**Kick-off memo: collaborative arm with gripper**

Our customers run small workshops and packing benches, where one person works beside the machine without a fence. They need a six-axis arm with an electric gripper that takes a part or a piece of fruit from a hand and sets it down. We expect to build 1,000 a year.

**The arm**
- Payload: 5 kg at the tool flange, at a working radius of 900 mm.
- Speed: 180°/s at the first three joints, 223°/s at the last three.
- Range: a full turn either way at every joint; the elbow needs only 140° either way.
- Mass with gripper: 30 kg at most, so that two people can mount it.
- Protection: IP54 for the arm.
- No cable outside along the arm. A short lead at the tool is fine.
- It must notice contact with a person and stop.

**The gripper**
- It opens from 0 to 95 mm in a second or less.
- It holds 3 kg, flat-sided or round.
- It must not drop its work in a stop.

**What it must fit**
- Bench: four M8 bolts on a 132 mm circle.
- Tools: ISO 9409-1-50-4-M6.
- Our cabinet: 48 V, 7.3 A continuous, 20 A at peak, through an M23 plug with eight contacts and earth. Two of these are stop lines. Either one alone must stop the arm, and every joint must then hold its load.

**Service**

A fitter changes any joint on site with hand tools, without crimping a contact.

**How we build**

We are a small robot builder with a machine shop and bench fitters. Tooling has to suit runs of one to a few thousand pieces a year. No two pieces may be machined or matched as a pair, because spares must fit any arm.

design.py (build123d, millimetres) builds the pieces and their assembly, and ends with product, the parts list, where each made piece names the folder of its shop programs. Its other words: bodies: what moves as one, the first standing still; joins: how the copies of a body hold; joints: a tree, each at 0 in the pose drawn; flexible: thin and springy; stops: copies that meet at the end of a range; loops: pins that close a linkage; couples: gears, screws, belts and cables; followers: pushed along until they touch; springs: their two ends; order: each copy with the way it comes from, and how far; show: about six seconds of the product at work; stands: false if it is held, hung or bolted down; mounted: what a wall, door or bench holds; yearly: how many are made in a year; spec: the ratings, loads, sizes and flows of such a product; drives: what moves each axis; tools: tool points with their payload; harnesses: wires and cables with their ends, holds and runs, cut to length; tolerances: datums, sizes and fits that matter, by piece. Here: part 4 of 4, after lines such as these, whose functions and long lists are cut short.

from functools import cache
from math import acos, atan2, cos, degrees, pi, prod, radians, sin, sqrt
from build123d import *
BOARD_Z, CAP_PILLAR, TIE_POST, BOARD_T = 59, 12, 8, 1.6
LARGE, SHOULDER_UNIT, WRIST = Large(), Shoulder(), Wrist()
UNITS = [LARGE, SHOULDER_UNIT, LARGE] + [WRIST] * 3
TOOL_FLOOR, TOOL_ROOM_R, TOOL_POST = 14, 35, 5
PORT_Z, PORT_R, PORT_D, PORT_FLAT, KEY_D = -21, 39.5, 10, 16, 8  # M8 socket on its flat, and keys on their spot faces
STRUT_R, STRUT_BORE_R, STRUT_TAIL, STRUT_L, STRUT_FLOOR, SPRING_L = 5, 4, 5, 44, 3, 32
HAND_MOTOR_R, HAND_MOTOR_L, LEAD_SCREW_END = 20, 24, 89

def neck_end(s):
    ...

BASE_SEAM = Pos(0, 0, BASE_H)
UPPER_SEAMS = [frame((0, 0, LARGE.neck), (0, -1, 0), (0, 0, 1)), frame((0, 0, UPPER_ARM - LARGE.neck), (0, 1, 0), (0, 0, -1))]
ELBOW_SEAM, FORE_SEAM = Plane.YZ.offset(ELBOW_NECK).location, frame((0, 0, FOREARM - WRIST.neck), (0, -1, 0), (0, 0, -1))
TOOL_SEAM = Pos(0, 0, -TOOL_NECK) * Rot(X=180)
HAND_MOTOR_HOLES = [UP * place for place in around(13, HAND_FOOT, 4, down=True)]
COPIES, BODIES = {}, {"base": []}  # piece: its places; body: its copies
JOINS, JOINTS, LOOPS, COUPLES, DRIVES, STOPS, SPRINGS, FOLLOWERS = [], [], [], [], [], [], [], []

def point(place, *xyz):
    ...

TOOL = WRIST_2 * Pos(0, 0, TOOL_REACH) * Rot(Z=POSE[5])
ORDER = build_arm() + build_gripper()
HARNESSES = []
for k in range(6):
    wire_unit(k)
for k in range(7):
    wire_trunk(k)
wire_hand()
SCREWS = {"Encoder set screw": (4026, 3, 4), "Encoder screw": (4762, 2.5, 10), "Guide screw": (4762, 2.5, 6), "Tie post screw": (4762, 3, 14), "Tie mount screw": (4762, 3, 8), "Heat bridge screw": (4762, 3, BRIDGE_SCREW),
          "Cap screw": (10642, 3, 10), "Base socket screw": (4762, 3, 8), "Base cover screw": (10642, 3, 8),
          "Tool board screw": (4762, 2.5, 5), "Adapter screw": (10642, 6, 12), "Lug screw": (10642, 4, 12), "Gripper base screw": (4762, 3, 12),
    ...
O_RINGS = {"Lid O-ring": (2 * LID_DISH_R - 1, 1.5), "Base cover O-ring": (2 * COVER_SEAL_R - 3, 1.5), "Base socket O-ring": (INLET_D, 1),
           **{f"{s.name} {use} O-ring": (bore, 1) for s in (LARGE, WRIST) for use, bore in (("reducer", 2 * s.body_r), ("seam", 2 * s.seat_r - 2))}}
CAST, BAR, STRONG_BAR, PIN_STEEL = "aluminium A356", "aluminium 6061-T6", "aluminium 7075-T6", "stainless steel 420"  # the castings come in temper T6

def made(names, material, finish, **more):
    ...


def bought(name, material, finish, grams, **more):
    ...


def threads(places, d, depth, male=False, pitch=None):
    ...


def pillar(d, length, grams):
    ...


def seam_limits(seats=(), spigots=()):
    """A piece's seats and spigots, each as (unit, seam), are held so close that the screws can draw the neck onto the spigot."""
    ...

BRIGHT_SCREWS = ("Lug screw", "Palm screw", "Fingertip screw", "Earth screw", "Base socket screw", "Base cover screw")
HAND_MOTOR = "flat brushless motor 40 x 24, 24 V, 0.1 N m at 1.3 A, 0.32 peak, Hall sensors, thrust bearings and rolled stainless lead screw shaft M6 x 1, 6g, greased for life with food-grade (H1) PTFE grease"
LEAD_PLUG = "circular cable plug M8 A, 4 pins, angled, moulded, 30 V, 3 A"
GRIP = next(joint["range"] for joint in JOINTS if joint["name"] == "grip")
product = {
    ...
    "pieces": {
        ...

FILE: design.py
        **made("Knuckle pin, Crank pin, Carrier pin, Axle", PIN_STEEL, "stainless steel"), **made("Strut eye", "stainless steel 303", "stainless steel"),
        **made("Drive nut", "phosphor bronze", "bronze"), **made("Pad", "rubber NBR", "black rubber"), **made("Light guide", "PC", "clear"),
        **made("Strut spring", "spring steel", "steel"), **made("Shutter", "acetal (POM)", "black plastic"), **made("Partition", "ABS", "black plastic"),
        "Strut rod": bought("shoulder screw 4 x 35, M3, 12.9", "alloy steel", "blackened steel", 4.5, threads=threads([Pos(0, 0, STRUT_L + 5)], 3, 5, male=True)),
        "Gripper motor": bought(HAND_MOTOR, "steel and copper", "steel", 105, threads=threads([Rot(X=90) * place for place in HAND_MOTOR_HOLES], 3, 6.5)),
        "Gripper rotor": bought(HAND_MOTOR, "steel with neodymium magnets", "bright steel", 45, threads=threads([Pos(0, 0, LEAD_SCREW_END)], 6, 48, male=True)),
        "Base socket": bought("M23 flange socket with potted wires, 9 pins, 8 x 8 A and a leading earth pin of 20 A, IP67", "zinc die casting", "nickel", 45),
        "M8 socket": bought("circular socket M8 A, 4 pins, positionable, M10 x 0.75, IP67 with its wires, 30 V, 3 A", "brass, nickel plated", "nickel", 3,
                            threads=threads([Pos(0, 0, 2.5)], PORT_D, 7.5, True, 0.75) + threads([Pos(0, 0, 2.5)], 8, 6, pitch=1)),
        "Socket nut": bought("sealing lock nut M10 x 0.75, 12 across flats", "brass, nickel plated", "nickel", 1, threads=threads([Pos(0, 0, 2.2)], PORT_D, 2.2, pitch=0.75)),
        "Plug ring": bought(LEAD_PLUG, "brass, nickel plated", "nickel", 2.7, threads=threads([Pos(0, 0, 2.5)], 8, 5, True, 1)),
        "Plug body": bought(LEAD_PLUG, "pa66", "black plastic", 3.3),
        "Key": bought("push button, screw-in M8 x 0.75, IP67 with its O-ring and wires, 24 V 0.1 A", "stainless steel", "stainless steel", 3, threads=threads([Pos()], KEY_D, 7, True, 0.75)),
        "Tie mount": bought("screw-on cable tie mount for M3, for ties to 3.6 wide", "pa66", "white plastic", 0.3),
        "Blanking plug": bought("blanking plug for a 5 mm hole", "rubber", "black rubber", 0.2),
        "Pin clip": {"bought": "DIN6799 3.2", "flexible": True},
        "Dowel": bought("hardened dowel pin 3 m6 x 10, steel, ISO 8734", "hardened steel, 60 HRC", "ground steel", 0.55),
        "Keying dowel": bought("hardened dowel pin 4 m6 x 10, steel, ISO 8734", "hardened steel, 60 HRC", "ground steel", 1),
        "Adapter pin": bought("hardened dowel pin 6 m6 x 10, steel, ISO 8734", "hardened steel, 60 HRC", "ground steel", 2.2),
        "Link pin": bought("hardened dowel pin 4 m6 x 16, steel, ISO 8734", "hardened steel, 60 HRC", "ground steel", 1.58),
        "Nut pin": bought("hardened dowel pin 4 m6 x 14, steel, ISO 8734", "hardened steel, 60 HRC", "ground steel", 1.38),
        **{name: {"bought": f"ORING {bore:g}x{cord:g}"} for name, (bore, cord) in O_RINGS.items()},
        "Cap pillar": pillar(3, CAP_PILLAR, 3.3), "Tool board pillar": pillar(2.5, TOOL_POST, 1), "Tie post nut": {"bought": "ISO4032 M3"},
        # Screws, pillars and strut rods, but for the earth screw, get threadlocker (one that spares ABS at the caps), which is not listed as a join
        **{name: {"bought": f"ISO{standard} M{d}x{length}", **({"finish": "stainless steel"} if name in BRIGHT_SCREWS else {})} for name, (standard, d, length) in SCREWS.items()},
        "Large seam screw": bought("countersunk screw DIN 965 M4 x 10, 8.8, head 7.5", "steel", "zinc steel", 1.1, threads=threads([Pos(0, 0, -2)], 4, 8, male=True)),
        # Its O-ring, in a groove under the head, is not drawn
        "Cap screw": bought("countersunk sealing screw M3 x 10, with O-ring", "stainless steel", "stainless steel", 0.6, threads=threads([Pos(0, 0, -2)], 3, 8, male=True))},
    "tolerances": {
        "Base": seam_limits(seats=[(LARGE, BASE_SEAM)]), "Upper arm": seam_limits(spigots=[(LARGE, seam) for seam in UPPER_SEAMS]),
        "Forearm": seam_limits(seats=[(LARGE, ELBOW_SEAM)], spigots=[(WRIST, FORE_SEAM)]), "Tool flange": seam_limits(seats=[(WRIST, TOOL_SEAM)]),
        **{s.piece("housing"): seam_limits(seats=[(s, neck_end(s))]) for s in UNITS},
        **{s.piece("output flange"): seam_limits(spigots=[(s, Pos(0, 0, -s.out))]) for s in UNITS}},
    "bodies": BODIES, "joins": JOINS, "joints": JOINTS, "loops": LOOPS, "couples": COUPLES, "drives": DRIVES, "stops": STOPS, "springs": SPRINGS, "followers": FOLLOWERS,
    "tools": [{"on": "Tool flange-1", "at": point(TOOL), "payload_kg": 5}],
    # From the cabinet, which is left out, come 48 V at 7.3 A (20 A peak) behind a 10 A breaker, the bus, earth, and two 48 V stop lines, each fused at 2 A.
    # Its 52 V brake chopper lies on the arm's side of breaker and contactor. Earth comes in on the socket's ninth contact, and ends on its own screw in the base.
    # Trunks 1 to 7 pass the rest from board to board, all with two AWG22 PTFE wires and two contacts a pole, which the breaker protects. Each board's F1 fuses its own load.
    # At a large unit's cable tube the trunk's plug is a Nano-Fit 2x4 (J1, 6 A contacts); at the board's notch it is a Micro-Fit 2x4 (J2, 5 A contacts).
    # The stop button opens both stop lines. Each alone turns every bridge off and closes every brake, whatever the controllers or the 48 V do:
    # STOP_A is the brakes' only supply (1 A to lift, then held at 24 V) and feeds the gate driver's RUN; STOP_B feeds its ENABLE and the second brake switch Q8.
    # Each drive board makes 5 V, 0.6 A and 3.3 V. Its bridge drives the motor (lead "motor", J3); at rated and peak torque J1 and J3 take 7.9 and 18 A,
    # J2 14.5 and 23 A (Mini-Fit HCS plug, two 13 A contacts a phase), the wrists 3.8 and 8.5 A (MR30 plug, 15 A). Q7 lifts the brake (lead "brake", J4: 0.2 A), U3 reads the encoder
    # (lead "encoder", J5: 5 V, RS485), and thermistors in the winding (lead "thermistor", J6) and at the bridge limit the current.
    # The tool board reads the keys and makes 24 V, 2 A fused, for the socket: STOP_A alone enables its converter U5, and STOP_B alone holds the switch Q1 behind that on.
    # The gripper's lead takes this, its only supply, and RS485 to the gripper board,
    # whose U5 drives the motor (J2, 5 A contacts: 1.3 A, 4.3 A peak) by its Hall sensors (J3). On every board a TVS array guards the RS485 pair at its plug.
    "harnesses": HARNESSES,
    "order": ORDER,
    "stands": False, "mounted": ["Base-1"],
    "show": [{"move": {"J2": 22, "J3": 8, "J4": -14, "J5": -13, "J6": 20, "grip": GRIP[0]}, "seconds": 1.3},
             {"move": {"grip": 14}, "seconds": 0.5},
             {"move": {"J1": 50, "J2": 10, "J3": -5, "J4": -25, "J5": 15, "J6": -40}, "seconds": 1.2},
             {"move": {"J1": 85, "J2": 42, "J3": 2, "J4": -2, "J5": -13, "J6": -70}, "seconds": 1.3},
             {"move": {"grip": GRIP[0]}, "seconds": 0.5},
             {"move": {"J1": 0, "J2": 0, "J3": 0, "J4": 0, "J5": 0, "J6": 0, "grip": 0}, "seconds": 1.5}],
    "spec": {"grams": 27500, "volts": 48, "watts": 350, "ip": 54,  # arm and gripper together; IP54 holds for the arm only
             "mates": [["Tool flange-1", "PCD 50"], ["Base-1", "PCD 132"]]},
}
